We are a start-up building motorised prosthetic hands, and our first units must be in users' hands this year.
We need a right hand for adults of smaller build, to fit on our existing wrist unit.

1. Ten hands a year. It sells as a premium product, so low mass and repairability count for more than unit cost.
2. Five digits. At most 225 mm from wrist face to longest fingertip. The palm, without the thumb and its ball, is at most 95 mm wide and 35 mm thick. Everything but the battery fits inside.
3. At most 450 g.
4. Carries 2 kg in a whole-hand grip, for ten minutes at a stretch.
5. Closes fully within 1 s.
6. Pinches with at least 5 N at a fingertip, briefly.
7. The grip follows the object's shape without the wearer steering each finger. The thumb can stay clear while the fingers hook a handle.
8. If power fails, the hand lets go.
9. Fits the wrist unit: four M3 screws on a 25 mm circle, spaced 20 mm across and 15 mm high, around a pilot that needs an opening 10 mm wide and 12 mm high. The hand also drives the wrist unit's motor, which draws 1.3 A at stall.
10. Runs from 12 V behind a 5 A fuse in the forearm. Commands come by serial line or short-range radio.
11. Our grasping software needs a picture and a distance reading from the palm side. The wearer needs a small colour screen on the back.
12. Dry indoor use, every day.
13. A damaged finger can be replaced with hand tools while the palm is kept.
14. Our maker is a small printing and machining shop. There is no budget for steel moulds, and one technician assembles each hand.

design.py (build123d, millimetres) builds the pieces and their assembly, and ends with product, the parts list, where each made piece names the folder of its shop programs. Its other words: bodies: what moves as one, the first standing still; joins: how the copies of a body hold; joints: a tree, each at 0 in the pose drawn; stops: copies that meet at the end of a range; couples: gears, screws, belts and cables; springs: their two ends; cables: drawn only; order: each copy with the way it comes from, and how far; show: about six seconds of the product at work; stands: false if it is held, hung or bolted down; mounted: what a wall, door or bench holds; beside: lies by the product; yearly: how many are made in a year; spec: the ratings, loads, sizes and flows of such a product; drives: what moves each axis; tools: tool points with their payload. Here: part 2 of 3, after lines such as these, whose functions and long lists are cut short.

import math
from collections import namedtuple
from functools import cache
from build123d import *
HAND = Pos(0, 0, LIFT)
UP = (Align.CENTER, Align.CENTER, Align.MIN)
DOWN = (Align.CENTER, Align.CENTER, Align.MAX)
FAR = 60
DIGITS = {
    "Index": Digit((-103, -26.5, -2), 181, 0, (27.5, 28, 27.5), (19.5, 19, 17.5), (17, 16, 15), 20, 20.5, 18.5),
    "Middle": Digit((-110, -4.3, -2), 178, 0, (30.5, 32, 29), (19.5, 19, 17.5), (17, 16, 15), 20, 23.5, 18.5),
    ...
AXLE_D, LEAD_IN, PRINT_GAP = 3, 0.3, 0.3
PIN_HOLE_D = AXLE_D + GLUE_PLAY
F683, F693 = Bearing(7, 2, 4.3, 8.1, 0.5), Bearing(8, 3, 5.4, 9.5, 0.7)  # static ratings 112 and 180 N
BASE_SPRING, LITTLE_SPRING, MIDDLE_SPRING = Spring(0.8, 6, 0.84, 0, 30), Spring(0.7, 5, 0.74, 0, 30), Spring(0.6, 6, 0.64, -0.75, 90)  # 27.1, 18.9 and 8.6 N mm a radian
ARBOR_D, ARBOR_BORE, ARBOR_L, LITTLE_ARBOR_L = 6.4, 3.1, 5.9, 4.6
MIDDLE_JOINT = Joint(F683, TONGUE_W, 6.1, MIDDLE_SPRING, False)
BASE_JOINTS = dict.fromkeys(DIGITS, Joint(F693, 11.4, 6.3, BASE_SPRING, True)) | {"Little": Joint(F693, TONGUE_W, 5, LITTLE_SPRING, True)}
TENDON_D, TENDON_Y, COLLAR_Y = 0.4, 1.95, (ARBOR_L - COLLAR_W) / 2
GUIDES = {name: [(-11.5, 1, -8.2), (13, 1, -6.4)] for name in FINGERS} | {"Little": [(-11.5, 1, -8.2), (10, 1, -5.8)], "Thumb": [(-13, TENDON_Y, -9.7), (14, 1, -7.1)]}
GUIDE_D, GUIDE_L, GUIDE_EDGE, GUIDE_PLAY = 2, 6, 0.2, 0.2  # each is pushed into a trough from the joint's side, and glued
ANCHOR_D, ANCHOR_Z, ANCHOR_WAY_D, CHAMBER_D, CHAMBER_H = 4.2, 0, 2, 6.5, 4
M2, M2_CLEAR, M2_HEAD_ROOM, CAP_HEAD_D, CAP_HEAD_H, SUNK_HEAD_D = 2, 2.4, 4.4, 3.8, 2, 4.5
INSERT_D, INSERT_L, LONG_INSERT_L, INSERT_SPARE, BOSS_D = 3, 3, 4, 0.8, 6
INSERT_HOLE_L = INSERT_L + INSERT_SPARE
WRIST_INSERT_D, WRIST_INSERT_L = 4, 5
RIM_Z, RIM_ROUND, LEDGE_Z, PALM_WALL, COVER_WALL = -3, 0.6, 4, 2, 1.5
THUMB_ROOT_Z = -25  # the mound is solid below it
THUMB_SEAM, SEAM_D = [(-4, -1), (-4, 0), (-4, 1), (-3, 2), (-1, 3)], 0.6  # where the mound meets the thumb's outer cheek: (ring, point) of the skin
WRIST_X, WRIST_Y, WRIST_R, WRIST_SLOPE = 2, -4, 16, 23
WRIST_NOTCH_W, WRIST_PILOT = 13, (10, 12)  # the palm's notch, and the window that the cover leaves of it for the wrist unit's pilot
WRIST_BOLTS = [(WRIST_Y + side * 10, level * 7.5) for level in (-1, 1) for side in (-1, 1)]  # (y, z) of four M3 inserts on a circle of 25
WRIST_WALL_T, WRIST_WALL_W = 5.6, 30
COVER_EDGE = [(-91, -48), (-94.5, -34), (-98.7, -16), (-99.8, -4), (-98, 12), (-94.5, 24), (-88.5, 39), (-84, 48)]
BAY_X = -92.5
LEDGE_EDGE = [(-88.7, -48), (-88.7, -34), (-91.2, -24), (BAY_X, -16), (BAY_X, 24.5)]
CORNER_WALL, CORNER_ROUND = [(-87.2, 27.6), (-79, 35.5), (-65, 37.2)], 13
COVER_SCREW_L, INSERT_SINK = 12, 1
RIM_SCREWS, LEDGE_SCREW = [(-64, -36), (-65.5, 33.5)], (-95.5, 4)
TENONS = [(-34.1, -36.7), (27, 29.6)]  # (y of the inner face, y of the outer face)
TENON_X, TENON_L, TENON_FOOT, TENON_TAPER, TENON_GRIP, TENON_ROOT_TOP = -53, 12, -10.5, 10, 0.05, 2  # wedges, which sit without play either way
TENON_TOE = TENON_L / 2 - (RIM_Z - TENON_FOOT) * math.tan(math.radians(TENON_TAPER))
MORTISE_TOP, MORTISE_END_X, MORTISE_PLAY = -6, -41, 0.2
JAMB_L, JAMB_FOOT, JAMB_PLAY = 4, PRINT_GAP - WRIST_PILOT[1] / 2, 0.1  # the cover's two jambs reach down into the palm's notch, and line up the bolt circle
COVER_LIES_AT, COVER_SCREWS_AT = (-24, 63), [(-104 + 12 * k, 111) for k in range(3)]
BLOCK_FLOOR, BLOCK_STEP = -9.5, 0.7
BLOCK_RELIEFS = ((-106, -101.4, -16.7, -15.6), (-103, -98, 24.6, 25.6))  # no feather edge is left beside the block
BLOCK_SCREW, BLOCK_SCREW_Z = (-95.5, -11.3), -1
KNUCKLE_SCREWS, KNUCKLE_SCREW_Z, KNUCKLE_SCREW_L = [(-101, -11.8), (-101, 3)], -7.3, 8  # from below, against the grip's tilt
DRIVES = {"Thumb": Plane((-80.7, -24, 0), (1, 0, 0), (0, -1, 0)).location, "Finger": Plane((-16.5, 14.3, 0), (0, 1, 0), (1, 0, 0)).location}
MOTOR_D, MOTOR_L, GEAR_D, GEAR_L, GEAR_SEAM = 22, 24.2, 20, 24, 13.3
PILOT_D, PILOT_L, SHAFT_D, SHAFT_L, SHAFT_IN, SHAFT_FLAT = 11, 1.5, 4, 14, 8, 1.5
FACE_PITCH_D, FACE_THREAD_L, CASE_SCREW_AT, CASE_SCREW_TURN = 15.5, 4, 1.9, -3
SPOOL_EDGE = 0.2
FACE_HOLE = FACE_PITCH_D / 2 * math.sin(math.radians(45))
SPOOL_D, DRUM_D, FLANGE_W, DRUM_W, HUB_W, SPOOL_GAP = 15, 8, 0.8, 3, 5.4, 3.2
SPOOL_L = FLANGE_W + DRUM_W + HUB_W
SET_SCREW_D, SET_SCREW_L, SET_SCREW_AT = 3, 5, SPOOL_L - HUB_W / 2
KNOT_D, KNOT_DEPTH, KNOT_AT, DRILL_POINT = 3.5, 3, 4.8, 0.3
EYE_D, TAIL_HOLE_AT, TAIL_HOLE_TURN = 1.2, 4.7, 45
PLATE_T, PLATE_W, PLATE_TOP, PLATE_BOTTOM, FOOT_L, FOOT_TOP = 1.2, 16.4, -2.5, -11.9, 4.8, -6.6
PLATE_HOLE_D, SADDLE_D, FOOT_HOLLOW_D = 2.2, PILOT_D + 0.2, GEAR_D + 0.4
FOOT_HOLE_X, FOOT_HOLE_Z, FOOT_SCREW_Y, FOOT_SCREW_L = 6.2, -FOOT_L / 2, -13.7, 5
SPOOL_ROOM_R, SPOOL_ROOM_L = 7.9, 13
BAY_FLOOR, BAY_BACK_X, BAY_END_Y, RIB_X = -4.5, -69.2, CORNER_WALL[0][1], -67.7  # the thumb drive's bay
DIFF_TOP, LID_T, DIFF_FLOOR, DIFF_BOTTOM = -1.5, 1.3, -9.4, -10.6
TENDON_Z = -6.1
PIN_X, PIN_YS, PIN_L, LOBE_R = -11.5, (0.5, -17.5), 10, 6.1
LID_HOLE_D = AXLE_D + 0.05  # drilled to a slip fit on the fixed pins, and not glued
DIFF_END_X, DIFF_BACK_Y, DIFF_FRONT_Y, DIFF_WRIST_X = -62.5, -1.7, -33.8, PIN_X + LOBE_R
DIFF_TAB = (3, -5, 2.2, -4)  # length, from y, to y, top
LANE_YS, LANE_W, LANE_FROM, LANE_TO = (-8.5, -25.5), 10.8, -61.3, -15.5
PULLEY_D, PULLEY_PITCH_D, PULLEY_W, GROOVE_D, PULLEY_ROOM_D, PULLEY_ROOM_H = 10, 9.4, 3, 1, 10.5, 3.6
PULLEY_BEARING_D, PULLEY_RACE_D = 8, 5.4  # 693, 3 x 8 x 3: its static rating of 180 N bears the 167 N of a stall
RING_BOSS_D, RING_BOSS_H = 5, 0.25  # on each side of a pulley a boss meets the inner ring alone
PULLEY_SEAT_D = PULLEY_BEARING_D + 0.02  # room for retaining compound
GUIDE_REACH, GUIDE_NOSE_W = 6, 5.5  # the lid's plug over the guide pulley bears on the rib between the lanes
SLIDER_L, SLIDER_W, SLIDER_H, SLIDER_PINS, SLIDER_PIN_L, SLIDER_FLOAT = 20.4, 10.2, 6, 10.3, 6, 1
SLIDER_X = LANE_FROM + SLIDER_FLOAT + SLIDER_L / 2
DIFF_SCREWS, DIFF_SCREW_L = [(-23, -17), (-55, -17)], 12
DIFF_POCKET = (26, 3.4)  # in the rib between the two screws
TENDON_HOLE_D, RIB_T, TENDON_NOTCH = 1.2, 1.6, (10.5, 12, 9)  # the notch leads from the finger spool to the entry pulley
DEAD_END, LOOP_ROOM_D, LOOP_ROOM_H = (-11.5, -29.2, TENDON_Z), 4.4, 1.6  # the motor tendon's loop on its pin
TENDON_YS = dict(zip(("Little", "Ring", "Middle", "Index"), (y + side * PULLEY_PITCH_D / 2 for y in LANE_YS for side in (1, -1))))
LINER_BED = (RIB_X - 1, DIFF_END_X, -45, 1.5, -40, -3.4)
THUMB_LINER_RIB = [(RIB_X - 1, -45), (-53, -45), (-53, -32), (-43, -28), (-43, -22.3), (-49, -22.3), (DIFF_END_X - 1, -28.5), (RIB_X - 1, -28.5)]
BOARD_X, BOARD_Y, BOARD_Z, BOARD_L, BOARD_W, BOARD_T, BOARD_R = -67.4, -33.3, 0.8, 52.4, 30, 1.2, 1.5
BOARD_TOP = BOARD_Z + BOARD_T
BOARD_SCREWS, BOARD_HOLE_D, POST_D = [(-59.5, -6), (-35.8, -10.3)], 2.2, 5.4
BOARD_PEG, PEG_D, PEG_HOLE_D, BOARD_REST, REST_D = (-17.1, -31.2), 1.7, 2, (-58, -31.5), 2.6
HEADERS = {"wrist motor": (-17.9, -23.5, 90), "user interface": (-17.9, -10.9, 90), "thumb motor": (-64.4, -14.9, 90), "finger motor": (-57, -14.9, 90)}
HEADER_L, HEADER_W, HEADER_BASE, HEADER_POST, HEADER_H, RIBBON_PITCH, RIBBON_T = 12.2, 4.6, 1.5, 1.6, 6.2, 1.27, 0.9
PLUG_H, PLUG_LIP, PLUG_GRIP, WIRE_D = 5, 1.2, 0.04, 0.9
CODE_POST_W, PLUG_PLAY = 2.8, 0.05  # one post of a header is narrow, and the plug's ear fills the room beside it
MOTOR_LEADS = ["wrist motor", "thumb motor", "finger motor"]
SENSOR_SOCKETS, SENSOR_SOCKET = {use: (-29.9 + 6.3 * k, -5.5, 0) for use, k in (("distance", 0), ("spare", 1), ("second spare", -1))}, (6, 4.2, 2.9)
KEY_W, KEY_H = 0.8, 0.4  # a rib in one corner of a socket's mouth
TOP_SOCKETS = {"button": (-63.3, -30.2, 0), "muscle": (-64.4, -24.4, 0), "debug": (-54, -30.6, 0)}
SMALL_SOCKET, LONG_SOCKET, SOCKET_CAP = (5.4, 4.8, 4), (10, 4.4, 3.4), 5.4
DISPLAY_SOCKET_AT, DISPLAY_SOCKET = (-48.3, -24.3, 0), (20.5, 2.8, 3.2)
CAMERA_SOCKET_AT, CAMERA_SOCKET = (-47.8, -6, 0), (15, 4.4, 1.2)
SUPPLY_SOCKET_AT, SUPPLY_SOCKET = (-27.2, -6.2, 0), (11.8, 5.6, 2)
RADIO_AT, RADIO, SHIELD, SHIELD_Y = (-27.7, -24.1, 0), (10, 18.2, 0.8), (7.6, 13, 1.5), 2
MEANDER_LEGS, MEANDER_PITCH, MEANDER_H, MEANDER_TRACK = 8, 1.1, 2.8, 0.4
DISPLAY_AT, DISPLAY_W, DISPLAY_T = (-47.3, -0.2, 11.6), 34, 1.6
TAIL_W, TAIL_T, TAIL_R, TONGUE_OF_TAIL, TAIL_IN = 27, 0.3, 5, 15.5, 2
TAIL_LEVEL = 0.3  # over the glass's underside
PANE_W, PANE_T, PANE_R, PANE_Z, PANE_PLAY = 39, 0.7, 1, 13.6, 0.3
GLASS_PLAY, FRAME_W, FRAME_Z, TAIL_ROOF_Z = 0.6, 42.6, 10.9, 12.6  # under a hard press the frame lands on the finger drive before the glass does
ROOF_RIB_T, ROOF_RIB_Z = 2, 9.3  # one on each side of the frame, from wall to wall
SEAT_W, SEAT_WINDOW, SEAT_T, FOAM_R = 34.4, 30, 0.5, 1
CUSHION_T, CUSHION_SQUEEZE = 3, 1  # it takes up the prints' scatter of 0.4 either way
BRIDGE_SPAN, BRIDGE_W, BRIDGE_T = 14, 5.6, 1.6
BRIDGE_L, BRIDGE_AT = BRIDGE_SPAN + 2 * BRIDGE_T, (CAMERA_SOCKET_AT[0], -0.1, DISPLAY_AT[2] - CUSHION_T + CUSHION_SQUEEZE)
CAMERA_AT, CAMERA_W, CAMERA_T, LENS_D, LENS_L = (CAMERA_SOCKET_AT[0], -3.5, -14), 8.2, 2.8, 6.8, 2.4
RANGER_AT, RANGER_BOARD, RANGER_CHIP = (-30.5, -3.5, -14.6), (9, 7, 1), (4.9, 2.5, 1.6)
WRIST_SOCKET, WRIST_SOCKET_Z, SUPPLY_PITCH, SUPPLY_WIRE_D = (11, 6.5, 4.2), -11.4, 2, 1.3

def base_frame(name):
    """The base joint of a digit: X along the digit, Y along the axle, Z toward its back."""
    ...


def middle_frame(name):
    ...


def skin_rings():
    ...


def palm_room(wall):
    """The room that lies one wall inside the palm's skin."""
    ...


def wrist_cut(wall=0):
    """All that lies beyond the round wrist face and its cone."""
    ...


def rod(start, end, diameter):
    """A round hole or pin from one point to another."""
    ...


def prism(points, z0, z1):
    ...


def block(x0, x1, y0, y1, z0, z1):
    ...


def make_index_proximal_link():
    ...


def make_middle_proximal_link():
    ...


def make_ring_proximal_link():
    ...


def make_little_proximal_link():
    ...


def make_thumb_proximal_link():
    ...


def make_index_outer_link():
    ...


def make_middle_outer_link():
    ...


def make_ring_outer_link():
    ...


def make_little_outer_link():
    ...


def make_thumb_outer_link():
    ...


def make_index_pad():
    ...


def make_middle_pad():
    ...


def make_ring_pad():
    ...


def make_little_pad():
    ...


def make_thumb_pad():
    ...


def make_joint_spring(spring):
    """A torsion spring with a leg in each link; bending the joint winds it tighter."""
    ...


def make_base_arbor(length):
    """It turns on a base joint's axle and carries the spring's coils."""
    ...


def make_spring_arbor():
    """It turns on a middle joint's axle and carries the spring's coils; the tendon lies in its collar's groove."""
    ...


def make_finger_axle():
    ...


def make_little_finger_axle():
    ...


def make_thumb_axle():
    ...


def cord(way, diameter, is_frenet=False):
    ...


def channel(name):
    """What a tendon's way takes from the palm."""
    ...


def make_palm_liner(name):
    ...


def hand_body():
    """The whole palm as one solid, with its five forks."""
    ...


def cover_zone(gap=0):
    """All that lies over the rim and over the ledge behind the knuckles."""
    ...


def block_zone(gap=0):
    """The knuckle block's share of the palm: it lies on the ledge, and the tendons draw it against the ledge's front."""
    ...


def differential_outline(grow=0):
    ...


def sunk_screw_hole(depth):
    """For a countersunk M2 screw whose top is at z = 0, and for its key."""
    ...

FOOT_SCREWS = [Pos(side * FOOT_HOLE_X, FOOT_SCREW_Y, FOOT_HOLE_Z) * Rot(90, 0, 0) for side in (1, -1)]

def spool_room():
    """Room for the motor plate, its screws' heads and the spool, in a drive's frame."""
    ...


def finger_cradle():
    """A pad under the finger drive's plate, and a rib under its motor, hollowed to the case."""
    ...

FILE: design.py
def wall_pad(x0, x1, inner, z0, z1):
    """A thickening of the palm's or the cover's side wall, in as far as y = inner."""
    return block(x0, x1, *sorted((inner, math.copysign(45, inner))), z0, z1)


def wedge(y0, y1, foot, narrower=0):
    """A tenon from the rim down to its foot, or its mortise."""
    top = TENON_L / 2 - narrower
    toe = top - (RIM_Z - foot) * math.tan(math.radians(TENON_TAPER))
    with BuildPart() as part:
        with BuildSketch(Plane.XZ.offset(-y0)):
            Polygon((TENON_X - toe, foot), (TENON_X + toe, foot), (TENON_X + top, RIM_Z), (TENON_X - top, RIM_Z), align=None)
        extrude(amount=y0 - y1)
    return part.part


def palm_hollow():
    """The inside of the palm behind the thumb drive, less its bosses, ribs and seats."""
    plate_x, plate_y, _ = DRIVES["Finger"].position
    corner_y = plate_y - SPOOL_ROOM_R
    with BuildPart() as hollow:
        add(palm_room(PALM_WALL))
        add(prism([(RIB_X, -45), (DIFF_WRIST_X - 1, -45), (DIFF_WRIST_X - 1, corner_y), (plate_x + 0.3, corner_y), (plate_x + 0.3, 45), (RIB_X, 45)], THUMB_ROOT_Z, 0), mode=Mode.INTERSECT)
        for x, y in RIM_SCREWS:
            with BuildSketch(Plane.XY.offset(-25)):
                with Locations((x, y + math.copysign(5, y))):
                    SlotCenterToCenter(10, BOSS_D, rotation=90)
            extrude(amount=30, mode=Mode.SUBTRACT)
        for x, y in DIFF_SCREWS:
            with BuildSketch(Plane.XY.offset(DIFF_BOTTOM)):
                with Locations((x, y)):
                    Circle(BOSS_D / 2)
                    Rectangle(RIB_T, 2 * (DIFF_BACK_Y - y) - 1)
                    Rectangle(RIB_T, 30, align=(Align.CENTER, Align.MAX))
            extrude(amount=-25, mode=Mode.SUBTRACT)
        mortises = [wall_pad(RIB_X - 1, MORTISE_END_X, inner, THUMB_ROOT_Z, MORTISE_TOP) for inner, _ in TENONS]
        for seat in (finger_cradle(), block(*LINER_BED), prism(THUMB_LINER_RIB, -45, DIFF_BOTTOM - PRINT_GAP), *mortises):
            add(seat, mode=Mode.SUBTRACT)
        with Locations((*CAMERA_AT[:2], CAMERA_AT[2] + 1)):
            Box(CAMERA_W + 3, CAMERA_W + 3, 12, align=DOWN, mode=Mode.SUBTRACT)
        with Locations((*RANGER_AT[:2], RANGER_AT[2] + 0.8)):
            Box(RANGER_BOARD[0] + 4, RANGER_BOARD[1] + 3, 12, align=DOWN, mode=Mode.SUBTRACT)
    return hollow.part


def thumb_bay():
    """Room for the thumb drive. Its floor is hollowed to the gearhead and the motor."""
    face_y = DRIVES["Thumb"].position.Y
    with BuildPart() as bay:
        add(prism([*LEDGE_EDGE[2:], CORNER_WALL[0], (BAY_BACK_X, BAY_END_Y), (BAY_BACK_X, face_y)], BAY_FLOOR, 9))
        with Locations(DRIVES["Thumb"]):
            Cylinder(GEAR_D / 2 + PRINT_GAP, GEAR_L, align=DOWN)
            with Locations((0, 0, PRINT_GAP - GEAR_L)):
                Cylinder(MOTOR_D / 2 + PRINT_GAP, MOTOR_L + 3 * PRINT_GAP, align=DOWN)
    return bay.part


@cache
def wrist_face_cut(width):
    """The notch with its lead-in, and the holes of the four inserts."""
    with BuildPart() as cut:
        with BuildSketch(Plane((WRIST_X, WRIST_Y, 0), (0, 1, 0), (1, 0, 0))):
            Rectangle(width, WRIST_PILOT[1])
        extrude(amount=DIFF_WRIST_X - 2 - WRIST_X)
        with BuildSketch(Plane((WRIST_X - LEAD_IN, WRIST_Y, 0), (0, 1, 0), (1, 0, 0))):
            Rectangle(width, WRIST_PILOT[1])
        extrude(amount=1, taper=-45)
        for y, z in WRIST_BOLTS:
            add(rod((WRIST_X + 1, y, z), (WRIST_X - WRIST_INSERT_L - INSERT_SPARE, y, z), WRIST_INSERT_D))
    return cut.part


def make_palm():
    with BuildPart() as palm:
        add(hand_body())
        add(cover_zone(), mode=Mode.SUBTRACT)
        add(block_zone(), mode=Mode.SUBTRACT)
        for relief in BLOCK_RELIEFS:
            add(block(*relief, BLOCK_FLOOR, 10), mode=Mode.SUBTRACT)
        add(palm_hollow(), mode=Mode.SUBTRACT)
        add(thumb_bay(), mode=Mode.SUBTRACT)
        # The differential has play all round but at its front, where the tendons draw it against the liners' bed
        with BuildSketch(Plane.XY.offset(DIFF_BOTTOM)):
            with Locations((PRINT_GAP, 0)):
                add(differential_outline(PRINT_GAP))
        extrude(amount=12, mode=Mode.SUBTRACT)
        for drive in DRIVES.values():
            add(spool_room().moved(drive), mode=Mode.SUBTRACT)
        with Locations((PIN_X + LOBE_R, PIN_YS[0] + LOBE_R, TENDON_Z - PULLEY_ROOM_H / 2)):
            Box(*TENDON_NOTCH, align=(Align.MAX, Align.CENTER, Align.MIN), mode=Mode.SUBTRACT)
        for name in DIGITS:
            for cut in channel(name):
                add(cut, mode=Mode.SUBTRACT)
        for inner, outer in TENONS:
            play = math.copysign(MORTISE_PLAY, outer)
            add(wedge(inner - play, outer + play, TENON_FOOT - 2 * PRINT_GAP, TENON_GRIP), mode=Mode.SUBTRACT)
        rings = skin_rings()
        add(cord(Wire([Edge.make_spline([rings[i][k] for i, k in THUMB_SEAM])]), SEAM_D), mode=Mode.SUBTRACT)
        # Wrist: the notch and the inserts for the wrist unit, and the socket with the way of its leads
        add(wrist_face_cut(WRIST_NOTCH_W), mode=Mode.SUBTRACT)
        with Locations(Plane((WRIST_X, WRIST_Y, WRIST_SOCKET_Z), (0, 1, 0), (1, 0, 0))):
            Box(WRIST_SOCKET[0] + 0.4, WRIST_SOCKET[2] + 0.4, 2 * WRIST_SOCKET[1], mode=Mode.SUBTRACT)
            Box(WRIST_SOCKET[0] + 0.4, WRIST_SOCKET[2] / 2 + 0.2, 2 * WRIST_SOCKET[1] + 2, align=(Align.CENTER, Align.MIN, Align.CENTER), mode=Mode.SUBTRACT)
            Box(4 * SUPPLY_PITCH + 1, SUPPLY_WIRE_D + 1, 22, mode=Mode.SUBTRACT)
        # Seats and windows of the camera and the distance sensor
        with Locations(CAMERA_AT):
            Box(CAMERA_W + 0.5, CAMERA_W + 0.5, 3, align=UP, mode=Mode.SUBTRACT)
            Cylinder(LENS_D / 2 + PRINT_GAP, 10, align=DOWN, mode=Mode.SUBTRACT)
        with Locations(RANGER_AT):
            Box(RANGER_BOARD[0] + 0.5, RANGER_BOARD[1] + 0.5, 3, align=UP, mode=Mode.SUBTRACT)
            Box(RANGER_CHIP[0] + 1.2, RANGER_CHIP[1] + 1.2, 10, align=DOWN, mode=Mode.SUBTRACT)
        # Holes for the inserts
        with Locations(*[(*at, RIM_Z) for at in (*RIM_SCREWS, LEDGE_SCREW, BLOCK_SCREW)]):
            Cylinder(INSERT_D / 2, INSERT_HOLE_L + INSERT_SINK, align=DOWN, mode=Mode.SUBTRACT)
        with Locations(*[(*at, DIFF_BOTTOM) for at in DIFF_SCREWS]):
            Cylinder(INSERT_D / 2, INSERT_HOLE_L, align=DOWN, mode=Mode.SUBTRACT)
        with Locations(*[Pos(*at, KNUCKLE_SCREW_Z) * Rot(180, 0, 0) for at in KNUCKLE_SCREWS]):
            add(sunk_screw_hole(KNUCKLE_SCREW_L), mode=Mode.SUBTRACT)
        rim = palm.edges().filter_by(GeomType.BSPLINE).filter_by_position(Axis.Z, RIM_Z - 0.01, RIM_Z + 0.01)
        fillet([edge for edge in rim if hand_body().shell().distance_to(edge @ 0.5) < 0.01], RIM_ROUND)
    return palm.part


def make_knuckle_block():
    with BuildPart() as knuckles:
        add(hand_body())
        add(block_zone(PRINT_GAP), mode=Mode.INTERSECT)
        add(cover_zone(), mode=Mode.SUBTRACT)
        with BuildSketch(Plane.XY.offset(LEDGE_Z - BLOCK_STEP)):
            with BuildLine():
                Spline(*[(x + 0.8, y) for x, y in COVER_EDGE])
                Polyline((COVER_EDGE[-1][0] + 0.8, 48), (0, 48), (0, -48), (COVER_EDGE[0][0] + 0.8, -48))
            make_face()
        extrude(amount=2, dir=(0, 0, 1), mode=Mode.SUBTRACT)
        with Locations((*BLOCK_SCREW, BLOCK_SCREW_Z)):
            Cylinder(M2_HEAD_ROOM / 2, 10, align=UP, mode=Mode.SUBTRACT)
        with Locations(BLOCK_SCREW, LEDGE_SCREW):
            Cylinder(M2_CLEAR / 2, 12, mode=Mode.SUBTRACT)
        with Locations(*[(*at, RIM_Z) for at in KNUCKLE_SCREWS]):
            Cylinder(INSERT_D / 2, LONG_INSERT_L + INSERT_SPARE, align=UP, mode=Mode.SUBTRACT)
    return knuckles.part


def display_frame():
    """The frame under the cover's window, and the two ribs that carry it to the side walls and clear the finger drive's gearhead."""
    x, y, _ = DISPLAY_AT
    with BuildPart() as frame:
        with Locations((x, 0, ROOF_RIB_Z)), GridLocations(FRAME_W - ROOF_RIB_T, 0, 2, 1):
            Box(ROOF_RIB_T, 2 * FAR, 10, align=UP)
        with Locations(DRIVES["Finger"]):
            Cylinder(GEAR_D / 2 + PRINT_GAP, GEAR_L, align=DOWN, mode=Mode.SUBTRACT)
        with Locations((x, y, FRAME_Z)):
            Box(FRAME_W, FRAME_W, 10, align=UP)
    return frame.part


def make_back_cover():
    """With the display's frame, three counterbored screw columns, two tenons, and a thick wall with two jambs at the wrist.
    With its screws and the wrist unit's upper two bolts out it lifts straight off, and the hand stays on the lower two."""
    seat_z, pocket = RIM_Z - INSERT_SINK - INSERT_L + COVER_SCREW_L, DISPLAY_W + 2 * GLASS_PLAY
    x, y, z = DISPLAY_AT
    with BuildPart() as hollow:
        add(palm_room(COVER_WALL))
        add(wrist_cut(COVER_WALL), mode=Mode.SUBTRACT)
        add(block(-110, BAY_X + 0.5, -50, 50, LEDGE_Z + 0.01, 20), mode=Mode.SUBTRACT)
        for at, (inner, _) in zip(RIM_SCREWS, TENONS):
            with BuildSketch(Plane.XY.offset(-5)):
                with Locations((at[0], at[1] + math.copysign(5, at[1]))):
                    SlotCenterToCenter(10, BOSS_D, rotation=90)
            extrude(amount=25, mode=Mode.SUBTRACT)
            add(wall_pad(at[0], TENON_X + TENON_L / 2, inner, -5, TENON_ROOT_TOP), mode=Mode.SUBTRACT)
        with Locations((WRIST_X, WRIST_Y, 0)):
            Box(2 * WRIST_WALL_T, WRIST_WALL_W, 2 * WRIST_R, mode=Mode.SUBTRACT)
        add(display_frame(), mode=Mode.SUBTRACT)
    with BuildPart() as cover:
        add(hand_body())
        add(cover_zone(PRINT_GAP), mode=Mode.INTERSECT)
        add(hollow.part, mode=Mode.SUBTRACT)
        with Locations((*LEDGE_SCREW, LEDGE_Z - BLOCK_STEP)):
            Cylinder(POST_D / 2, BLOCK_STEP + 1, align=UP)
        # The display's pocket with its lead-in, the notch for its tail, and the pane's rebate
        with Locations((x, y, FRAME_Z)):
            Box(pocket, pocket, 6, align=UP, mode=Mode.SUBTRACT)
        with BuildSketch(Plane.XY.offset(FRAME_Z)):
            with Locations((x, y)):
                Rectangle(pocket + 2 * GLASS_PLAY, pocket + 2 * GLASS_PLAY)
        extrude(amount=GLASS_PLAY, taper=45, mode=Mode.SUBTRACT)
        with Locations((DISPLAY_SOCKET_AT[0], y, TAIL_ROOF_Z)):
            Box(TAIL_W + 2 * GLASS_PLAY, FRAME_W / 2 + 1, 3, align=(Align.CENTER, Align.MAX, Align.MAX), mode=Mode.SUBTRACT)
        with BuildSketch(Plane.XY.offset(PANE_Z)):
            with Locations((x, y)):
                RectangleRounded(PANE_W + 2 * PANE_PLAY, PANE_W + 2 * PANE_PLAY, PANE_R + PANE_PLAY)
        extrude(amount=3, mode=Mode.SUBTRACT)
        add(block(BOARD_X - 0.5, BOARD_X + BOARD_L, BOARD_Y - PRINT_GAP, 0, RIM_Z - 1, BOARD_TOP + 0.5), mode=Mode.SUBTRACT)
        for inner, outer in TENONS:
            add(wedge(inner, outer, TENON_FOOT))
        with BuildSketch(Plane((WRIST_X, WRIST_Y, 0), (0, 1, 0), (1, 0, 0))) as jambs:
            with Locations((0, JAMB_FOOT)):
                Rectangle(WRIST_NOTCH_W - 2 * JAMB_PLAY, RIM_Z - JAMB_FOOT, align=(Align.CENTER, Align.MIN))
            chamfer(jambs.vertices().group_by(Axis.Y)[0], 2 * LEAD_IN)
        extrude(amount=-JAMB_L)
        add(wrist_face_cut(WRIST_PILOT[0]), mode=Mode.SUBTRACT)
        with Locations(*[(*at, seat_z) for at in RIM_SCREWS], (*LEDGE_SCREW, seat_z + INSERT_SINK)):
            Cylinder(M2_HEAD_ROOM / 2, 12, align=UP, mode=Mode.SUBTRACT)
            Cylinder(M2_CLEAR / 2, 12, align=DOWN, mode=Mode.SUBTRACT)
    return cover.part


def make_pane():
    """It lies in a bed of sealant all round, just under the cover's skin."""
    with BuildPart() as pane:
        with BuildSketch():
            RectangleRounded(PANE_W, PANE_W, PANE_R)
        extrude(amount=PANE_T)
    return pane.part


def make_display_seat():
    """A foam frame under the pane, for the display's edges."""
    with BuildPart() as seat:
        with BuildSketch():
            RectangleRounded(SEAT_W, SEAT_W, FOAM_R)
            RectangleRounded(SEAT_WINDOW, SEAT_WINDOW, FOAM_R, mode=Mode.SUBTRACT)
        extrude(amount=SEAT_T)
    return seat.part


# ---- Drives ----
def make_motor():
    """Coreless motor with its encoder in the rear cap; z = 0 is the face that the gearhead sits on."""
    with BuildPart() as motor:
        Cylinder(MOTOR_D / 2, MOTOR_L, align=DOWN)
        chamfer(motor.edges().filter_by(GeomType.CIRCLE), 0.4)
    return motor.part


def make_gearhead():
    """Its case, with a pilot, four M2 holes, the seam of its front half and the three screws that hold its flange."""
    with BuildPart() as case:
        with BuildSketch(Plane.XZ):
            r = GEAR_D / 2
            Polygon((0, -GEAR_L), (r, -GEAR_L), (r, -GEAR_SEAM - 0.2), (r - 0.2, -GEAR_SEAM), (r, -GEAR_SEAM + 0.2), (r, -0.3), (r - 0.3, 0), (PILOT_D / 2, 0), (PILOT_D / 2, PILOT_L - 0.2), (PILOT_D / 2 - 0.2, PILOT_L), (0, PILOT_L), align=None)
        revolve(axis=Axis.Z)
        with Locations((0, 0, -SHAFT_IN - 0.05)):
            Cylinder(SHAFT_D / 2 + 0.02, SHAFT_L, align=UP, mode=Mode.SUBTRACT)
        with GridLocations(2 * FACE_HOLE, 2 * FACE_HOLE, 2, 2):
            Cylinder(M2 / 2, FACE_THREAD_L, align=DOWN, mode=Mode.SUBTRACT)
        with Locations(*[Rot(0, 0, CASE_SCREW_TURN + 120 * k) * Pos(GEAR_D / 2, 0, -CASE_SCREW_AT) * Rot(0, 90, 0) for k in range(3)]):
            Cylinder(1.5, 0.7, mode=Mode.SUBTRACT)
            Box(2, 0.5, 1.8, mode=Mode.SUBTRACT)
            Box(0.5, 2, 1.8, mode=Mode.SUBTRACT)
    return case.part


def make_output_shaft():
    with BuildPart() as shaft:
        with Locations((0, 0, -SHAFT_IN)):
            Cylinder(SHAFT_D / 2 - 0.005, SHAFT_IN + SHAFT_L, align=UP)
        chamfer(shaft.edges().sort_by(Axis.Z)[-1], LEAD_IN)
        with Locations((0, SHAFT_FLAT, SPOOL_GAP)):
            Box(SHAFT_D, SHAFT_D, SHAFT_L, align=(Align.CENTER, Align.MIN, Align.MIN), mode=Mode.SUBTRACT)
    return shaft.part


def make_spool():
    """Flange, drum and hub along z. The tendon comes through an eye in the floor of a pocket, which hides its knot; its tail is tucked into the small hole."""
    r, drum, bore, hub_z = SPOOL_D / 2, DRUM_D / 2, SHAFT_D / 2, FLANGE_W + DRUM_W
    with BuildPart() as spool:
        with BuildSketch(Plane.XZ):
            Polygon((bore + LEAD_IN, 0), (r - SPOOL_EDGE, 0), (r, SPOOL_EDGE), (r, FLANGE_W), (drum, FLANGE_W), (drum, hub_z), (r, hub_z), (r, SPOOL_L - LEAD_IN), (r - LEAD_IN, SPOOL_L), (bore + LEAD_IN, SPOOL_L), (bore, SPOOL_L - LEAD_IN), (bore, LEAD_IN), align=None)
        revolve(axis=Axis.Z)
        add(rod((0, 0, SET_SCREW_AT), (0, r + 1, SET_SCREW_AT), SET_SCREW_D), mode=Mode.SUBTRACT)
        with Locations((0, 0, SPOOL_L)):
            with PolarLocations(KNOT_AT, 2):
                Cylinder(KNOT_D / 2, KNOT_DEPTH, align=DOWN, mode=Mode.SUBTRACT)
                with Locations((0, 0, -KNOT_DEPTH)):
                    Cone(0, KNOT_D / 2, DRILL_POINT * KNOT_D, align=DOWN, mode=Mode.SUBTRACT)
            with Locations((KNOT_AT, 0), Vector(TAIL_HOLE_AT, 0).rotate(Axis.Z, TAIL_HOLE_TURN)):
                Cylinder(EYE_D / 2, HUB_W, align=DOWN, mode=Mode.SUBTRACT)
    return spool.part


def make_motor_plate():
    """A thin wall, whose saddle takes the gearhead's pilot, on a foot that lies under the gearhead and is screwed to the palm from below."""
    with BuildPart() as plate:
        add(block(-PLATE_W / 2, PLATE_W / 2, PLATE_BOTTOM, FOOT_TOP, -FOOT_L, 0))
        Cylinder(FOOT_HOLLOW_D / 2, FOOT_L, align=DOWN, mode=Mode.SUBTRACT)
        add(block(-PLATE_W / 2, PLATE_W / 2, PLATE_BOTTOM, PLATE_TOP, 0, PLATE_T))
        Cylinder(SADDLE_D / 2, PLATE_T, align=UP, mode=Mode.SUBTRACT)
        with Locations((FACE_HOLE, -FACE_HOLE), (-FACE_HOLE, -FACE_HOLE)):
            Cylinder(PLATE_HOLE_D / 2, PLATE_T, align=UP, mode=Mode.SUBTRACT)
        for x in (FOOT_HOLE_X, -FOOT_HOLE_X):
            add(rod((x, PLATE_BOTTOM, FOOT_HOLE_Z), (x, FOOT_TOP, FOOT_HOLE_Z), M2), mode=Mode.SUBTRACT)
    return plate.part

# ---- Differential ----
def make_differential_housing():
    """Two lanes for the sliders, and at the wrist end the rooms of the entry pulley and the fixed pulley."""
    top, pulley_floor = DIFF_TOP - LID_T, TENDON_Z - PULLEY_ROOM_H / 2
    tab_l, tab_from, tab_to, tab_top = DIFF_TAB
    with BuildPart() as housing:
        with BuildSketch(Plane.XY.offset(DIFF_BOTTOM)):
            add(differential_outline())
        extrude(amount=top - DIFF_BOTTOM)
        add(block(DIFF_WRIST_X - 0.5, DIFF_WRIST_X + tab_l, tab_from, tab_to, 0.2 - WRIST_PILOT[1] / 2, tab_top))
        with BuildSketch(Plane.XY.offset(DIFF_FLOOR)):
            with Locations(*[((LANE_FROM + LANE_TO) / 2, y) for y in LANE_YS]):
                Rectangle(LANE_TO - LANE_FROM, LANE_W)
            with Locations((Vector(DIFF_SCREWS[0]) + Vector(DIFF_SCREWS[1])) / 2):
                SlotOverall(*DIFF_POCKET)
        extrude(amount=10, mode=Mode.SUBTRACT)
        with BuildSketch(Plane.XY.offset(pulley_floor)):
            with Locations(*[(PIN_X, y) for y in PIN_YS]):
                Circle(PULLEY_ROOM_D / 2)
            with Locations((PIN_X, PIN_YS[1])):
                Rectangle(GUIDE_REACH, PULLEY_ROOM_D, align=(Align.MAX, Align.CENTER))
            with Locations((PIN_X, PIN_YS[0] - PULLEY_PITCH_D / 2)):
                Rectangle(GUIDE_REACH, 1.6, align=(Align.MAX, Align.CENTER))
            with Locations((PIN_X - 3, PIN_YS[0] + 1)):
                Rectangle(PULLEY_ROOM_D, LOBE_R, align=(Align.MIN, Align.MIN))
        extrude(amount=10, mode=Mode.SUBTRACT)
        with Locations(*[(PIN_X, y, pulley_floor) for y in PIN_YS]):
            Cylinder(RING_BOSS_D / 2, RING_BOSS_H, align=UP)
        with Locations(*[(PIN_X, y, pulley_floor + RING_BOSS_H) for y in PIN_YS]):
            CounterSinkHole(PIN_HOLE_D / 2, PIN_HOLE_D / 2 + LEAD_IN, counter_sink_angle=90)
        with Locations(*DIFF_SCREWS):
            Cylinder(M2_CLEAR / 2, 30, mode=Mode.SUBTRACT)
        for y in TENDON_YS.values():
            add(rod((DIFF_END_X - 1, y, TENDON_Z), (LANE_FROM + 1, y, TENDON_Z), TENDON_HOLE_D), mode=Mode.SUBTRACT)
        # The motor tendon's dead end: its loop comes in through a hole, and a pin is dropped through the loop
        add(rod((LANE_TO - 1, *DEAD_END[1:]), DEAD_END, LOOP_ROOM_H - 0.1), mode=Mode.SUBTRACT)
        with Locations(DEAD_END):
            Cylinder(LOOP_ROOM_D / 2, LOOP_ROOM_H, mode=Mode.SUBTRACT)
            with Locations((0, 0, -SLIDER_PIN_L / 2)):
                Cylinder((AXLE_D + PRINT_GAP) / 2, 10, align=UP, mode=Mode.SUBTRACT)
    return housing.part


def make_differential_lid():
    """Its two plugs hold the upper ends of the fixed pins, and it carries the board on four posts and the display's cushion on a bridge."""
    plug_z = TENDON_Z + PULLEY_ROOM_H / 2
    with BuildPart() as lid:
        with BuildSketch(Plane.XY.offset(DIFF_TOP - LID_T)):
            add(differential_outline())
            with Locations(*DIFF_SCREWS):
                Circle(M2_CLEAR / 2, mode=Mode.SUBTRACT)
        extrude(amount=LID_T)
        with BuildSketch(Plane.XY.offset(plug_z)):
            with Locations(*[(PIN_X, y) for y in PIN_YS]):
                Circle(PULLEY_ROOM_D / 2 - PRINT_GAP)
            with Locations((PIN_X, PIN_YS[1])):
                Rectangle(GUIDE_REACH, GUIDE_NOSE_W, align=(Align.MAX, Align.CENTER))
        extrude(amount=DIFF_TOP - LID_T - plug_z)
        with Locations(*[(PIN_X, y, plug_z) for y in PIN_YS]):
            Cylinder(RING_BOSS_D / 2, RING_BOSS_H, align=DOWN)
        with Locations(*[Pos(PIN_X, y, plug_z - RING_BOSS_H) * Rot(180, 0, 0) for y in PIN_YS]):
            CounterSinkHole(LID_HOLE_D / 2, LID_HOLE_D / 2 + LEAD_IN, counter_sink_angle=90)
        with BuildSketch(Plane.XY.offset(DIFF_TOP)):
            with Locations(*BOARD_SCREWS):
                Circle(POST_D / 2)
            with Locations(BOARD_PEG, BOARD_REST):
                Circle(REST_D / 2)
        extrude(amount=BOARD_Z - DIFF_TOP)
        with Locations((*BOARD_PEG, BOARD_Z)):
            Cylinder(PEG_D / 2, BOARD_T, align=UP)
        chamfer(lid.edges().group_by(Axis.Z)[-1], 0.2)
        with Locations(*BOARD_SCREWS):
            Cylinder(INSERT_D / 2, 10, mode=Mode.SUBTRACT)
        # The camera's tail comes up between the bridge's legs, each of which stands on a foot
        with Locations(BRIDGE_AT):
            Box(BRIDGE_L, BRIDGE_W, BRIDGE_T, align=DOWN)
            with GridLocations(BRIDGE_SPAN + BRIDGE_T, 0, 2, 1):
                Box(BRIDGE_T, BRIDGE_W, BRIDGE_AT[2] - DIFF_TOP + LID_T, align=DOWN)
        with Locations((*BRIDGE_AT[:2], DIFF_TOP)), GridLocations(BRIDGE_SPAN + 3 * BRIDGE_T, 0, 2, 1):
            Box(3 * BRIDGE_T, BRIDGE_W, LID_T, align=DOWN)
    return lid.part


def make_display_cushion():
    """As it is cut: the display squeezes it by a third."""
    with BuildPart() as cushion:
        with BuildSketch():
            RectangleRounded(BRIDGE_L, BRIDGE_W, FOAM_R)
        extrude(amount=CUSHION_T)
    return cushion.part


def make_slider():
    """Two plates, joined by a post on each side; a pulley goes in at each end."""
    with BuildPart() as slider:
        with BuildSketch():
            RectangleRounded(SLIDER_L, SLIDER_W, 3)
        extrude(amount=SLIDER_H / 2, both=True)
        with BuildSketch():
            with GridLocations(SLIDER_PINS, 0, 2, 1):
                Circle(PULLEY_ROOM_D / 2)
            Rectangle(SLIDER_PINS, SLIDER_W / 2)
            with GridLocations(SLIDER_PINS + 6, 0, 2, 1):
                Rectangle(10, SLIDER_W + 1)
        extrude(amount=PULLEY_ROOM_H / 2, both=True, mode=Mode.SUBTRACT)
        with GridLocations(SLIDER_PINS, 0, 2, 1), Locations(*[(0, 0, side * (PULLEY_ROOM_H - RING_BOSS_H) / 2) for side in (1, -1)]):
            Cylinder(RING_BOSS_D / 2, RING_BOSS_H)
        with Locations((0, 0, SLIDER_H / 2)), GridLocations(SLIDER_PINS, 0, 2, 1):
            CounterSinkHole(PIN_HOLE_D / 2, PIN_HOLE_D / 2 + LEAD_IN, counter_sink_angle=90)
    return slider.part


def make_pulley():
    """A rim as wide as its bearing, with a round groove for the tendon."""
    seat, end = PULLEY_SEAT_D / 2, PULLEY_W / 2
    with BuildPart() as pulley:
        with BuildSketch(Plane.XZ):
            Polygon((seat, -end), (PULLEY_D / 2, -end), (PULLEY_D / 2, end), (seat + LEAD_IN, end), (seat, end - LEAD_IN), align=None)
            with Locations((PULLEY_PITCH_D / 2 - TENDON_D / 2 + GROOVE_D / 2 + 1, 0)):
                SlotCenterToCenter(2, GROOVE_D, mode=Mode.SUBTRACT)
        revolve(axis=Axis.Z)
    return pulley.part


# ---- Standard parts ----
def ring(outside, inside, height, edge=0):
    with BuildPart() as part:
        Cylinder(outside / 2, height)
        if edge:
            chamfer(part.edges().filter_by(GeomType.CIRCLE), edge)
        Hole(inside / 2)
    return part.part


def make_inner_ring(race, width):
    return ring(race - 0.04, AXLE_D, width)


def make_outer_ring(diameter, race, width):
    return ring(diameter, race, width, 0.15)


def make_flanged_ring(bearing):
    with BuildPart() as part:
        add(make_outer_ring(bearing.d, bearing.race, bearing.w))
        with Locations((0, 0, bearing.w / 2)):
            Cylinder(bearing.flange_d / 2, bearing.flange_w, align=DOWN)
        Hole(bearing.race / 2)
    return part.part


def make_dowel(length, diameter=AXLE_D, edge=LEAD_IN):
    with BuildPart() as dowel:
        Cylinder(diameter / 2, length, align=UP)
        chamfer(dowel.edges().filter_by(GeomType.CIRCLE), edge)
    return dowel.part


def make_insert(thread=M2, length=INSERT_L):
    with BuildPart() as insert:
        Cylinder(thread / 2 + 0.5, length, align=DOWN)
        Hole(thread / 2)
    return insert.part


def screw(length, head, top, key):
    """An M2 screw: head is its outline (r, z) from the shank up, key the hexagon's size, or none for a cross recess."""
    with BuildPart() as part:
        with BuildSketch(Plane.XZ):
            Polygon((0, -length), (M2 / 2 - 0.25, -length), (M2 / 2, 0.25 - length), *head, (0, top), align=None)
        revolve(axis=Axis.Z)
        with BuildSketch(Plane.XY.offset(top)):
            if key:
                RegularPolygon(key / 2, 6, major_radius=False)
            else:
                Rectangle(2.2, 0.5)
                Rectangle(0.5, 2.2)
        extrude(amount=-0.9, mode=Mode.SUBTRACT)
    return part.part


def make_cap_screw(length):
    return screw(length, [(M2 / 2, 0), (CAP_HEAD_D / 2, 0), (CAP_HEAD_D / 2, CAP_HEAD_H - 0.2), (CAP_HEAD_D / 2 - 0.2, CAP_HEAD_H)], CAP_HEAD_H, 1.5)


def make_pan_screw(length):
    return screw(length, [(1, 0), (2, 0), (2, 0.7), (1.2, 1.6)], 1.6, None)


def make_countersunk_screw(length):
    return screw(length, [(1, -1.24), (2.24, 0)], 0, 1.3)


def make_set_screw():
    with BuildPart() as part:
        Cylinder(SET_SCREW_D / 2, SET_SCREW_L, align=DOWN)
        chamfer(part.edges().sort_by(Axis.Z)[0], 0.4)
        with BuildSketch():
            RegularPolygon(0.75, 6, major_radius=False)
        extrude(amount=-2, mode=Mode.SUBTRACT)
    return part.part


# ---- Board, sockets, display and sensors ----
def on_board(x, y):
    """A place of the hand's frame in the board's own."""
    return x - BOARD_X, y - BOARD_Y


def make_controller_board():
    with BuildPart() as board:
        with BuildSketch():
            RectangleRounded(BOARD_L, BOARD_W, BOARD_R, align=(Align.MIN, Align.MIN))
            with Locations(*[on_board(*at) for at in BOARD_SCREWS]):
                Circle(BOARD_HOLE_D / 2, mode=Mode.SUBTRACT)
            with Locations(on_board(*BOARD_PEG)):
                Circle(PEG_HOLE_D / 2, mode=Mode.SUBTRACT)
        extrude(amount=BOARD_T)
    return board.part


def header_pins():
    """Six contacts in two staggered rows."""
    return [((k - 2.5) * RIBBON_PITCH, RIBBON_PITCH * (-1) ** k) for k in range(6)]


def make_ribbon_header(code):
    """Six ways. Its narrow post stands at the side +Y (code 1, the motors) or -Y (code -1, the user interface)."""
    post_x = (HEADER_L - HEADER_POST) / 2
    with BuildPart() as header:
        Box(HEADER_L, HEADER_W, HEADER_BASE, align=UP)
        with Locations((post_x, 0)):
            Box(HEADER_POST, HEADER_W, HEADER_H, align=UP)
        with Locations((-post_x, code * (HEADER_W - CODE_POST_W) / 2)):
            Box(HEADER_POST, CODE_POST_W, HEADER_H, align=UP)
        chamfer(header.edges().group_by(Axis.Z)[-1], 0.4)
        with Locations(*[(x, 0, HEADER_BASE) for x, _ in header_pins()]):
            Box(0.4, 2.2, 2.6, align=UP)
        with Locations(*[(x, math.copysign(HEADER_W / 2, -y), 0) for x, y in header_pins()]):
            Box(0.9, 1, HEADER_BASE, align=UP, mode=Mode.SUBTRACT)
    return header.part


def make_ribbon_plug():
    """A motor's. Turned round, or on the user interface's header, its ear lands on a post 2 mm before the contacts meet."""
    with BuildPart() as plug:
        with Locations((0, 0, HEADER_BASE)):
            Box(HEADER_L - 2 * HEADER_POST - 2 * PLUG_PLAY, HEADER_W, PLUG_H, align=UP)
        with Locations((-HEADER_L / 2, -HEADER_W / 2, HEADER_BASE)):
            Box(2 * HEADER_POST, HEADER_W - CODE_POST_W - PLUG_PLAY, PLUG_H, align=Align.MIN)
        chamfer(plug.edges().group_by(Axis.Z)[-1], 0.4)
        with Locations(*[(x, 0, HEADER_BASE) for x, _ in header_pins()]):
            Box(0.4 - PLUG_GRIP, 2.2, 2.7, align=UP, mode=Mode.SUBTRACT)
    return plug.part


def side_mouth(size):
    """The mouth of a side-entry socket: its length, depth and height."""
    return size[0] - 1.6, size[1] - 1.4, size[2] - 0.9


def make_side_socket(size, keyed=True):
    """Its mouth looks along +Y."""
    length, depth, height = side_mouth(size)
    with BuildPart() as socket:
        Box(*size, align=UP)
        with Locations((0, size[1] / 2, size[2] / 2)):
            Box(length, depth, height, align=(Align.CENTER, Align.MAX, Align.CENTER), mode=Mode.SUBTRACT)
        if keyed:
            with Locations((length / 2, size[1] / 2, (size[2] + height) / 2)):
                Box(KEY_W, depth, KEY_H, align=Align.MAX)
    return socket.part


def make_side_plug(size):
    length, depth, height = side_mouth(size)
    with BuildPart() as plug:
        with Locations((0, size[1] / 2, size[2] / 2)):
            Box(length + PLUG_GRIP, depth, height, align=(Align.CENTER, Align.MAX, Align.CENTER))
            Box(length + 1, PLUG_LIP, size[2] - 0.2, align=(Align.CENTER, Align.MIN, Align.CENTER))
        with Locations((length / 2, size[1] / 2, (size[2] + height) / 2)):
            Box(2 * KEY_W, depth, 2 * KEY_H, align=(Align.CENTER, Align.MAX, Align.CENTER), mode=Mode.SUBTRACT)
    return plug.part


def make_top_socket(size):
    """A top-entry socket that no lead uses yet: it still has its cap."""
    with BuildPart() as socket:
        Box(*size, align=UP)
        chamfer(socket.edges().filter_by(Axis.Z), 0.5)
        with Locations((0, 0, size[2])):
            Box(min(size[0] - 0.6, SOCKET_CAP), size[1] - 0.4, 0.4, align=UP)
        with Locations((0, 0, size[2] - 1)):
            Box(1.3, 1.1, 2, align=UP, mode=Mode.SUBTRACT)
    return socket.part


def make_display_socket():
    length, width, height = DISPLAY_SOCKET
    with BuildPart() as socket:
        Box(length, width, height, align=UP)
        with Locations((0, 0, height)):
            with GridLocations(length - 3.4, 0, 2, 1):
                Box(0.5, width, 0.5, align=DOWN, mode=Mode.SUBTRACT)
            with Locations((0, width / 2 - 0.8, 0)):
                Box(TONGUE_OF_TAIL + 0.1, TAIL_T - PLUG_GRIP, TAIL_IN, align=DOWN, mode=Mode.SUBTRACT)
        with Locations((0, -width / 2, 0)), GridLocations(1, 0, 15, 1):
            Box(0.3, 1.6, 0.3, align=UP)
    return socket.part


def make_radio_module():
    """The carrier, with its meander antenna at the front end."""
    length, width, height = RADIO
    with BuildPart() as radio:
        Box(length, width, height, align=UP)
        with BuildSketch(Plane.XY.offset(height)):
            with Locations((0, -width / 2 + 0.7 + MEANDER_H / 2)):
                with GridLocations(MEANDER_PITCH, 0, MEANDER_LEGS, 1):
                    Rectangle(MEANDER_TRACK, MEANDER_H)
                with Locations(*[((k + 1 - MEANDER_LEGS / 2) * MEANDER_PITCH, (-1) ** k * (MEANDER_H - MEANDER_TRACK) / 2) for k in range(MEANDER_LEGS - 1)]):
                    Rectangle(MEANDER_PITCH, MEANDER_TRACK)
        extrude(amount=0.1)
    return radio.part


def make_radio_shield():
    with BuildPart() as shield:
        with Locations((0, SHIELD_Y, RADIO[2])):
            Box(*SHIELD, align=UP)
        chamfer(shield.edges().group_by(Axis.Z)[-1], 0.2)
    return shield.part


def make_display():
    """The glass, and its flat tail bent down into the socket."""
    x, y, z = DISPLAY_AT
    socket_x, socket_y, _ = DISPLAY_SOCKET_AT
    tail_y, socket_top = socket_y + DISPLAY_SOCKET[1] / 2 - 0.8 - y, BOARD_TOP + DISPLAY_SOCKET[2] - z
    with BuildPart() as display:
        Box(DISPLAY_W, DISPLAY_W, DISPLAY_T, align=UP)
        with BuildSketch(Plane.YZ.offset(socket_x - x)) as side:
            near, far = -DISPLAY_W / 2, tail_y - TAIL_T / 2
            Polygon((near, TAIL_LEVEL), (near, TAIL_LEVEL + TAIL_T), (far, TAIL_LEVEL + TAIL_T), (far, socket_top + 0.2), (far + TAIL_T, socket_top + 0.2), (far + TAIL_T, TAIL_LEVEL), align=None)
            fillet(side.vertices().sort_by_distance((far + TAIL_T, TAIL_LEVEL))[0], TAIL_R)
            fillet(side.vertices().sort_by_distance((far, TAIL_LEVEL + TAIL_T))[0], TAIL_R + TAIL_T)
        extrude(amount=TAIL_W / 2, both=True)
        with Locations((socket_x - x, tail_y, socket_top - TAIL_IN)):
            Box(TONGUE_OF_TAIL, TAIL_T, TAIL_IN + 0.2, align=UP)
    return display.part


def make_camera():
    with BuildPart() as camera:
        Box(CAMERA_W, CAMERA_W, CAMERA_T, align=UP)
        Cylinder(LENS_D / 2, LENS_L, align=DOWN)
        with Locations((0, 0, -LENS_L)):
            Cone(1.8, 0.8, 0.6, align=UP, mode=Mode.SUBTRACT)
    return camera.part


def make_distance_sensor():
    with BuildPart() as sensor:
        Box(*RANGER_BOARD, align=UP)
        Box(*RANGER_CHIP, align=DOWN)
        with Locations((0, 0, -RANGER_CHIP[2])), GridLocations(2.6, 0, 2, 1):
            Box(1.4, 1.4, 0.2, mode=Mode.SUBTRACT)
    return sensor.part


def make_wrist_socket():
    """Four pins in a shroud: 12 V, ground and the serial line. Its key takes the plug one way round, and its two windows the plug's latch. Its face is at x = 0."""
    length, depth, height = WRIST_SOCKET
    inside = side_mouth(WRIST_SOCKET)
    behind = (Align.MAX, Align.CENTER, Align.CENTER)
    with BuildPart() as socket:
        Box(depth, length, height, align=behind)
        Box(inside[1], inside[0], inside[2] - KEY_H, align=behind, mode=Mode.SUBTRACT)
        with Locations((0, inside[0] / 2, (inside[2] - KEY_H) / 2)):
            Box(inside[1], KEY_W, 2 * KEY_H, align=Align.MAX)
        with Locations((-2, 0, 0)), GridLocations(0, 2 * SUPPLY_PITCH, 1, 2):
            Box(1.2, 1.2, height, align=UP, mode=Mode.SUBTRACT)
        with Locations((-1.5, 0, 0)), GridLocations(0, SUPPLY_PITCH, 1, 4):
            Box(inside[1] - 1, 0.5, 0.5, align=behind)
    return socket.part


# ---- Places, in the hand's frame ----
ACROSS = Rot(-90, 0, 0)  # a part's z along a joint's axle
WIDE_DIGITS = [name for name in DIGITS if name != "Little"]
GUIDE_PINS = [base_frame(name) * Pos(pin) * ACROSS * Pos(0, 0, -GUIDE_L / 2) for name in DIGITS for pin in GUIDES[name]]
COVER_HEEL = TENON_X + TENON_TOE
COVER = Pos(*COVER_LIES_AT) * Pos(COVER_HEEL, 0) * Rot(0, math.degrees(math.atan2(JAMB_FOOT - TENON_FOOT, WRIST_X - COVER_HEEL)), 0) * Pos(-COVER_HEEL, 0, -TENON_FOOT)
WRIST_INSERTS = [(HAND if z < RIM_Z else COVER) * Pos(WRIST_X, y, z) * Rot(0, 90, 0) for y, z in WRIST_BOLTS]
SLIDERS = [Pos(SLIDER_X, y, TENDON_Z) for y in LANE_YS]
SLIDER_PULLEYS = [slider * Pos(side * SLIDER_PINS / 2, 0, 0) for slider in SLIDERS for side in (1, -1)]
PULLEYS = [*(Pos(PIN_X, y, TENDON_Z) for y in PIN_YS), *SLIDER_PULLEYS]
GEARHEADS = [DRIVES["Thumb"], DRIVES["Finger"] * Rot(0, 0, 180)]
SPOOLS = [DRIVES["Thumb"] * Pos(0, 0, SPOOL_GAP), DRIVES["Finger"] * Pos(0, 0, SPOOL_GAP + SPOOL_L) * Rot(0, 180, 0)]
# The side that each digit's two axles go in from: 1 is the thumb side of a finger, and the palm side of the thumb.
AXLE_SIDES = {"Index": (1, -1), "Middle": (1, -1), "Ring": (-1, -1), "Little": (-1, -1), "Thumb": (1, 1)}
INSERTS = [
    *(middle_frame(name) * Pos(d.anchor, 0, ANCHOR_Z) for name, d in DIGITS.items()),
    *(Pos(*at, BOARD_Z) for at in BOARD_SCREWS),
    *(Pos(*at, DIFF_BOTTOM) for at in DIFF_SCREWS),
    *(Pos(*at, RIM_Z) for at in (BLOCK_SCREW, LEDGE_SCREW)),
    *(Pos(*at, RIM_Z - INSERT_SINK) for at in RIM_SCREWS),
]


def bearing_places(frame, joint):
    """Each stands with its flange on the tongue's eye."""
    y = (joint.eye_w - joint.bearing.w) / 2 + joint.bearing.flange_w
    return [frame * Pos(0, side * y, 0) * Rot(-90 * side, 0, 0) for side in (1, -1)]


KNUCKLE_BEARINGS = [place for name in DIGITS for place in bearing_places(base_frame(name), BASE_JOINTS[name])]
JOINT_BEARINGS = [place for name in DIGITS for place in bearing_places(middle_frame(name), MIDDLE_JOINT)]


def axle_places(*names):
    return [frame(name) * Rot(-90 * side, 0, 0) * Pos(0, 0, -DIGITS[name].axle / 2) for name in names for frame, side in zip((base_frame, middle_frame), AXLE_SIDES[name])]


def on_top(x, y, turn):
    return Pos(x, y, BOARD_TOP) * Rot(0, 0, turn)


def underneath(x, y, turn):
    return Pos(x, y, BOARD_Z) * Rot(0, 180, turn)


def copies(piece, places):
    return [HAND * place * piece for place in places]


if __name__ == "__main__":
    assembly = Compound(children=[
        HAND * make_palm(),  # Palm-1
        HAND * make_knuckle_block(),  # Knuckle block-1
        COVER * make_back_cover(),  # Back cover-1
        COVER * Pos(*DISPLAY_AT[:2], PANE_Z) * make_pane(),  # Pane-1
        COVER * Pos(*DISPLAY_AT[:2], PANE_Z - SEAT_T) * make_display_seat(),  # Display seat-1
        *[Pos(*at, CAP_HEAD_D / 2) * Rot(0, 0, 25) * Rot(0, 90, 0) * make_cap_screw(COVER_SCREW_L) for at in COVER_SCREWS_AT],  # Cover screw
        HAND * base_frame("Index") * make_index_proximal_link(),  # Index proximal link-1
        HAND * base_frame("Middle") * make_middle_proximal_link(),  # Middle proximal link-1
        HAND * base_frame("Ring") * make_ring_proximal_link(),  # Ring proximal link-1
        HAND * base_frame("Little") * make_little_proximal_link(),  # Little proximal link-1
        HAND * base_frame("Thumb") * make_thumb_proximal_link(),  # Thumb proximal link-1
        HAND * middle_frame("Index") * make_index_outer_link(),  # Index outer link-1
        HAND * middle_frame("Middle") * make_middle_outer_link(),  # Middle outer link-1
        HAND * middle_frame("Ring") * make_ring_outer_link(),  # Ring outer link-1
        HAND * middle_frame("Little") * make_little_outer_link(),  # Little outer link-1
        HAND * middle_frame("Thumb") * make_thumb_outer_link(),  # Thumb outer link-1
        HAND * middle_frame("Index") * make_index_pad(),  # Index pad-1
        HAND * middle_frame("Middle") * make_middle_pad(),  # Middle pad-1
        HAND * middle_frame("Ring") * make_ring_pad(),  # Ring pad-1
        HAND * middle_frame("Little") * make_little_pad(),  # Little pad-1
        HAND * middle_frame("Thumb") * make_thumb_pad(),  # Thumb pad-1
        *copies(make_finger_axle(), axle_places("Index", "Middle", "Ring")),  # Finger axle
        *copies(make_little_finger_axle(), axle_places("Little")),  # Little finger axle
        *copies(make_thumb_axle(), axle_places("Thumb")),  # Thumb axle
        *copies(make_inner_ring(F693.race, F693.w), KNUCKLE_BEARINGS),  # Knuckle inner ring
        *copies(make_flanged_ring(F693), KNUCKLE_BEARINGS),  # Knuckle outer ring
        *copies(make_inner_ring(F683.race, F683.w), JOINT_BEARINGS),  # Joint inner ring
        *copies(make_flanged_ring(F683), JOINT_BEARINGS),  # Joint outer ring
        *copies(make_joint_spring(BASE_SPRING), map(base_frame, WIDE_DIGITS)),  # Base spring
        HAND * base_frame("Little") * make_joint_spring(LITTLE_SPRING),  # Little base spring-1
        *copies(make_joint_spring(MIDDLE_SPRING), [middle_frame(name) * Pos(0, MIDDLE_SPRING.y, 0) for name in DIGITS]),  # Middle spring
        *copies(make_base_arbor(ARBOR_L), [base_frame(name) * ACROSS for name in WIDE_DIGITS]),  # Base arbor
        HAND * base_frame("Little") * ACROSS * make_base_arbor(LITTLE_ARBOR_L),  # Little base arbor-1
        *copies(make_spring_arbor(), [middle_frame(name) * ACROSS for name in DIGITS]),  # Spring arbor
        *copies(make_dowel(GUIDE_L, GUIDE_D, GUIDE_EDGE), GUIDE_PINS),  # Guide pin
        HAND * make_palm_liner("Index"),  # Index liner-1
        HAND * make_palm_liner("Middle"),  # Middle liner-1
        HAND * make_palm_liner("Ring"),  # Ring liner-1
        HAND * make_palm_liner("Little"),  # Little liner-1
        HAND * make_palm_liner("Thumb"),  # Thumb liner-1
        *copies(make_cap_screw(3), [at * Pos(0, 0, TENDON_D) for at in INSERTS[: len(DIGITS)]]),  # Tendon screw
        *copies(make_insert(), INSERTS),  # Insert
        *[place * make_insert(3, WRIST_INSERT_L) for place in WRIST_INSERTS],  # Wrist insert
        *copies(make_cap_screw(5), [Pos(*BLOCK_SCREW, BLOCK_SCREW_Z)]),  # Block screw
        *copies(make_insert(M2, LONG_INSERT_L), [Pos(*at, RIM_Z) * Rot(180, 0, 0) for at in KNUCKLE_SCREWS]),  # Knuckle insert
        *copies(make_countersunk_screw(KNUCKLE_SCREW_L), [Pos(*at, KNUCKLE_SCREW_Z) * Rot(180, 0, 0) for at in KNUCKLE_SCREWS]),  # Knuckle screw
        *copies(make_motor(), [at * Pos(0, 0, -GEAR_L) for at in GEARHEADS]),  # Motor
        *copies(make_gearhead(), GEARHEADS),  # Gearhead
        *copies(make_output_shaft(), DRIVES.values()),  # Output shaft
        *copies(make_spool(), SPOOLS),  # Spool
        *copies(make_set_screw(), [at * Pos(0, SHAFT_FLAT + SET_SCREW_L, SET_SCREW_AT) * ACROSS for at in SPOOLS]),  # Set screw
        *copies(make_motor_plate(), DRIVES.values()),  # Motor plate
        *copies(make_pan_screw(4), [*(at * Pos(side * FACE_HOLE, -FACE_HOLE, PLATE_T) for at in DRIVES.values() for side in (1, -1)), *(Pos(*at, BOARD_TOP) for at in BOARD_SCREWS)]),  # Pan screw
        *copies(make_countersunk_screw(FOOT_SCREW_L), [at * screw_at for at in DRIVES.values() for screw_at in FOOT_SCREWS]),  # Foot screw
        HAND * make_differential_housing(),  # Differential housing-1
        HAND * make_differential_lid(),  # Differential lid-1
        *copies(make_slider(), SLIDERS),  # Slider
        *copies(make_pulley(), PULLEYS),  # Pulley
        *copies(make_inner_ring(PULLEY_RACE_D, PULLEY_W), PULLEYS),  # Pulley inner ring
        *copies(make_outer_ring(PULLEY_BEARING_D, PULLEY_RACE_D, PULLEY_W), PULLEYS),  # Pulley outer ring
        *copies(make_dowel(PIN_L), [Pos(PIN_X, y, DIFF_TOP - PIN_L) for y in PIN_YS]),  # Fixed pin
        *copies(make_dowel(SLIDER_PIN_L), [at * Pos(0, 0, -SLIDER_PIN_L / 2) for at in SLIDER_PULLEYS]),  # Slider pin
        HAND * Pos(DEAD_END) * Pos(0, 0, -SLIDER_PIN_L / 2) * make_dowel(SLIDER_PIN_L),  # Anchor pin-1
        *copies(make_pan_screw(DIFF_SCREW_L), [Pos(*at, DIFF_TOP) for at in DIFF_SCREWS]),  # Differential screw
        HAND * Pos(BOARD_X, BOARD_Y, BOARD_Z) * make_controller_board(),  # Controller board-1
        *copies(make_ribbon_header(1), [on_top(*HEADERS[lead]) for lead in MOTOR_LEADS]),  # Ribbon header
        HAND * on_top(*HEADERS["user interface"]) * make_ribbon_header(-1),  # Interface header-1
        *copies(make_ribbon_plug(), [on_top(*HEADERS[lead]) for lead in MOTOR_LEADS[1:]]),  # Ribbon plug
        *copies(make_side_socket(SENSOR_SOCKET), [on_top(*at) for at in SENSOR_SOCKETS.values()]),  # Sensor socket
        *copies(make_side_plug(SENSOR_SOCKET), [on_top(*SENSOR_SOCKETS["distance"])]),  # Sensor plug
        *copies(make_top_socket(SMALL_SOCKET), [on_top(*TOP_SOCKETS[use]) for use in ("button", "muscle")]),  # Input socket
        HAND * on_top(*TOP_SOCKETS["debug"]) * make_top_socket(LONG_SOCKET),  # Debug socket-1
        HAND * on_top(*DISPLAY_SOCKET_AT) * make_display_socket(),  # Display socket-1
        HAND * underneath(*CAMERA_SOCKET_AT) * make_side_socket(CAMERA_SOCKET, keyed=False),  # Camera socket-1
        HAND * underneath(*SUPPLY_SOCKET_AT) * make_side_socket(SUPPLY_SOCKET),  # Supply socket-1
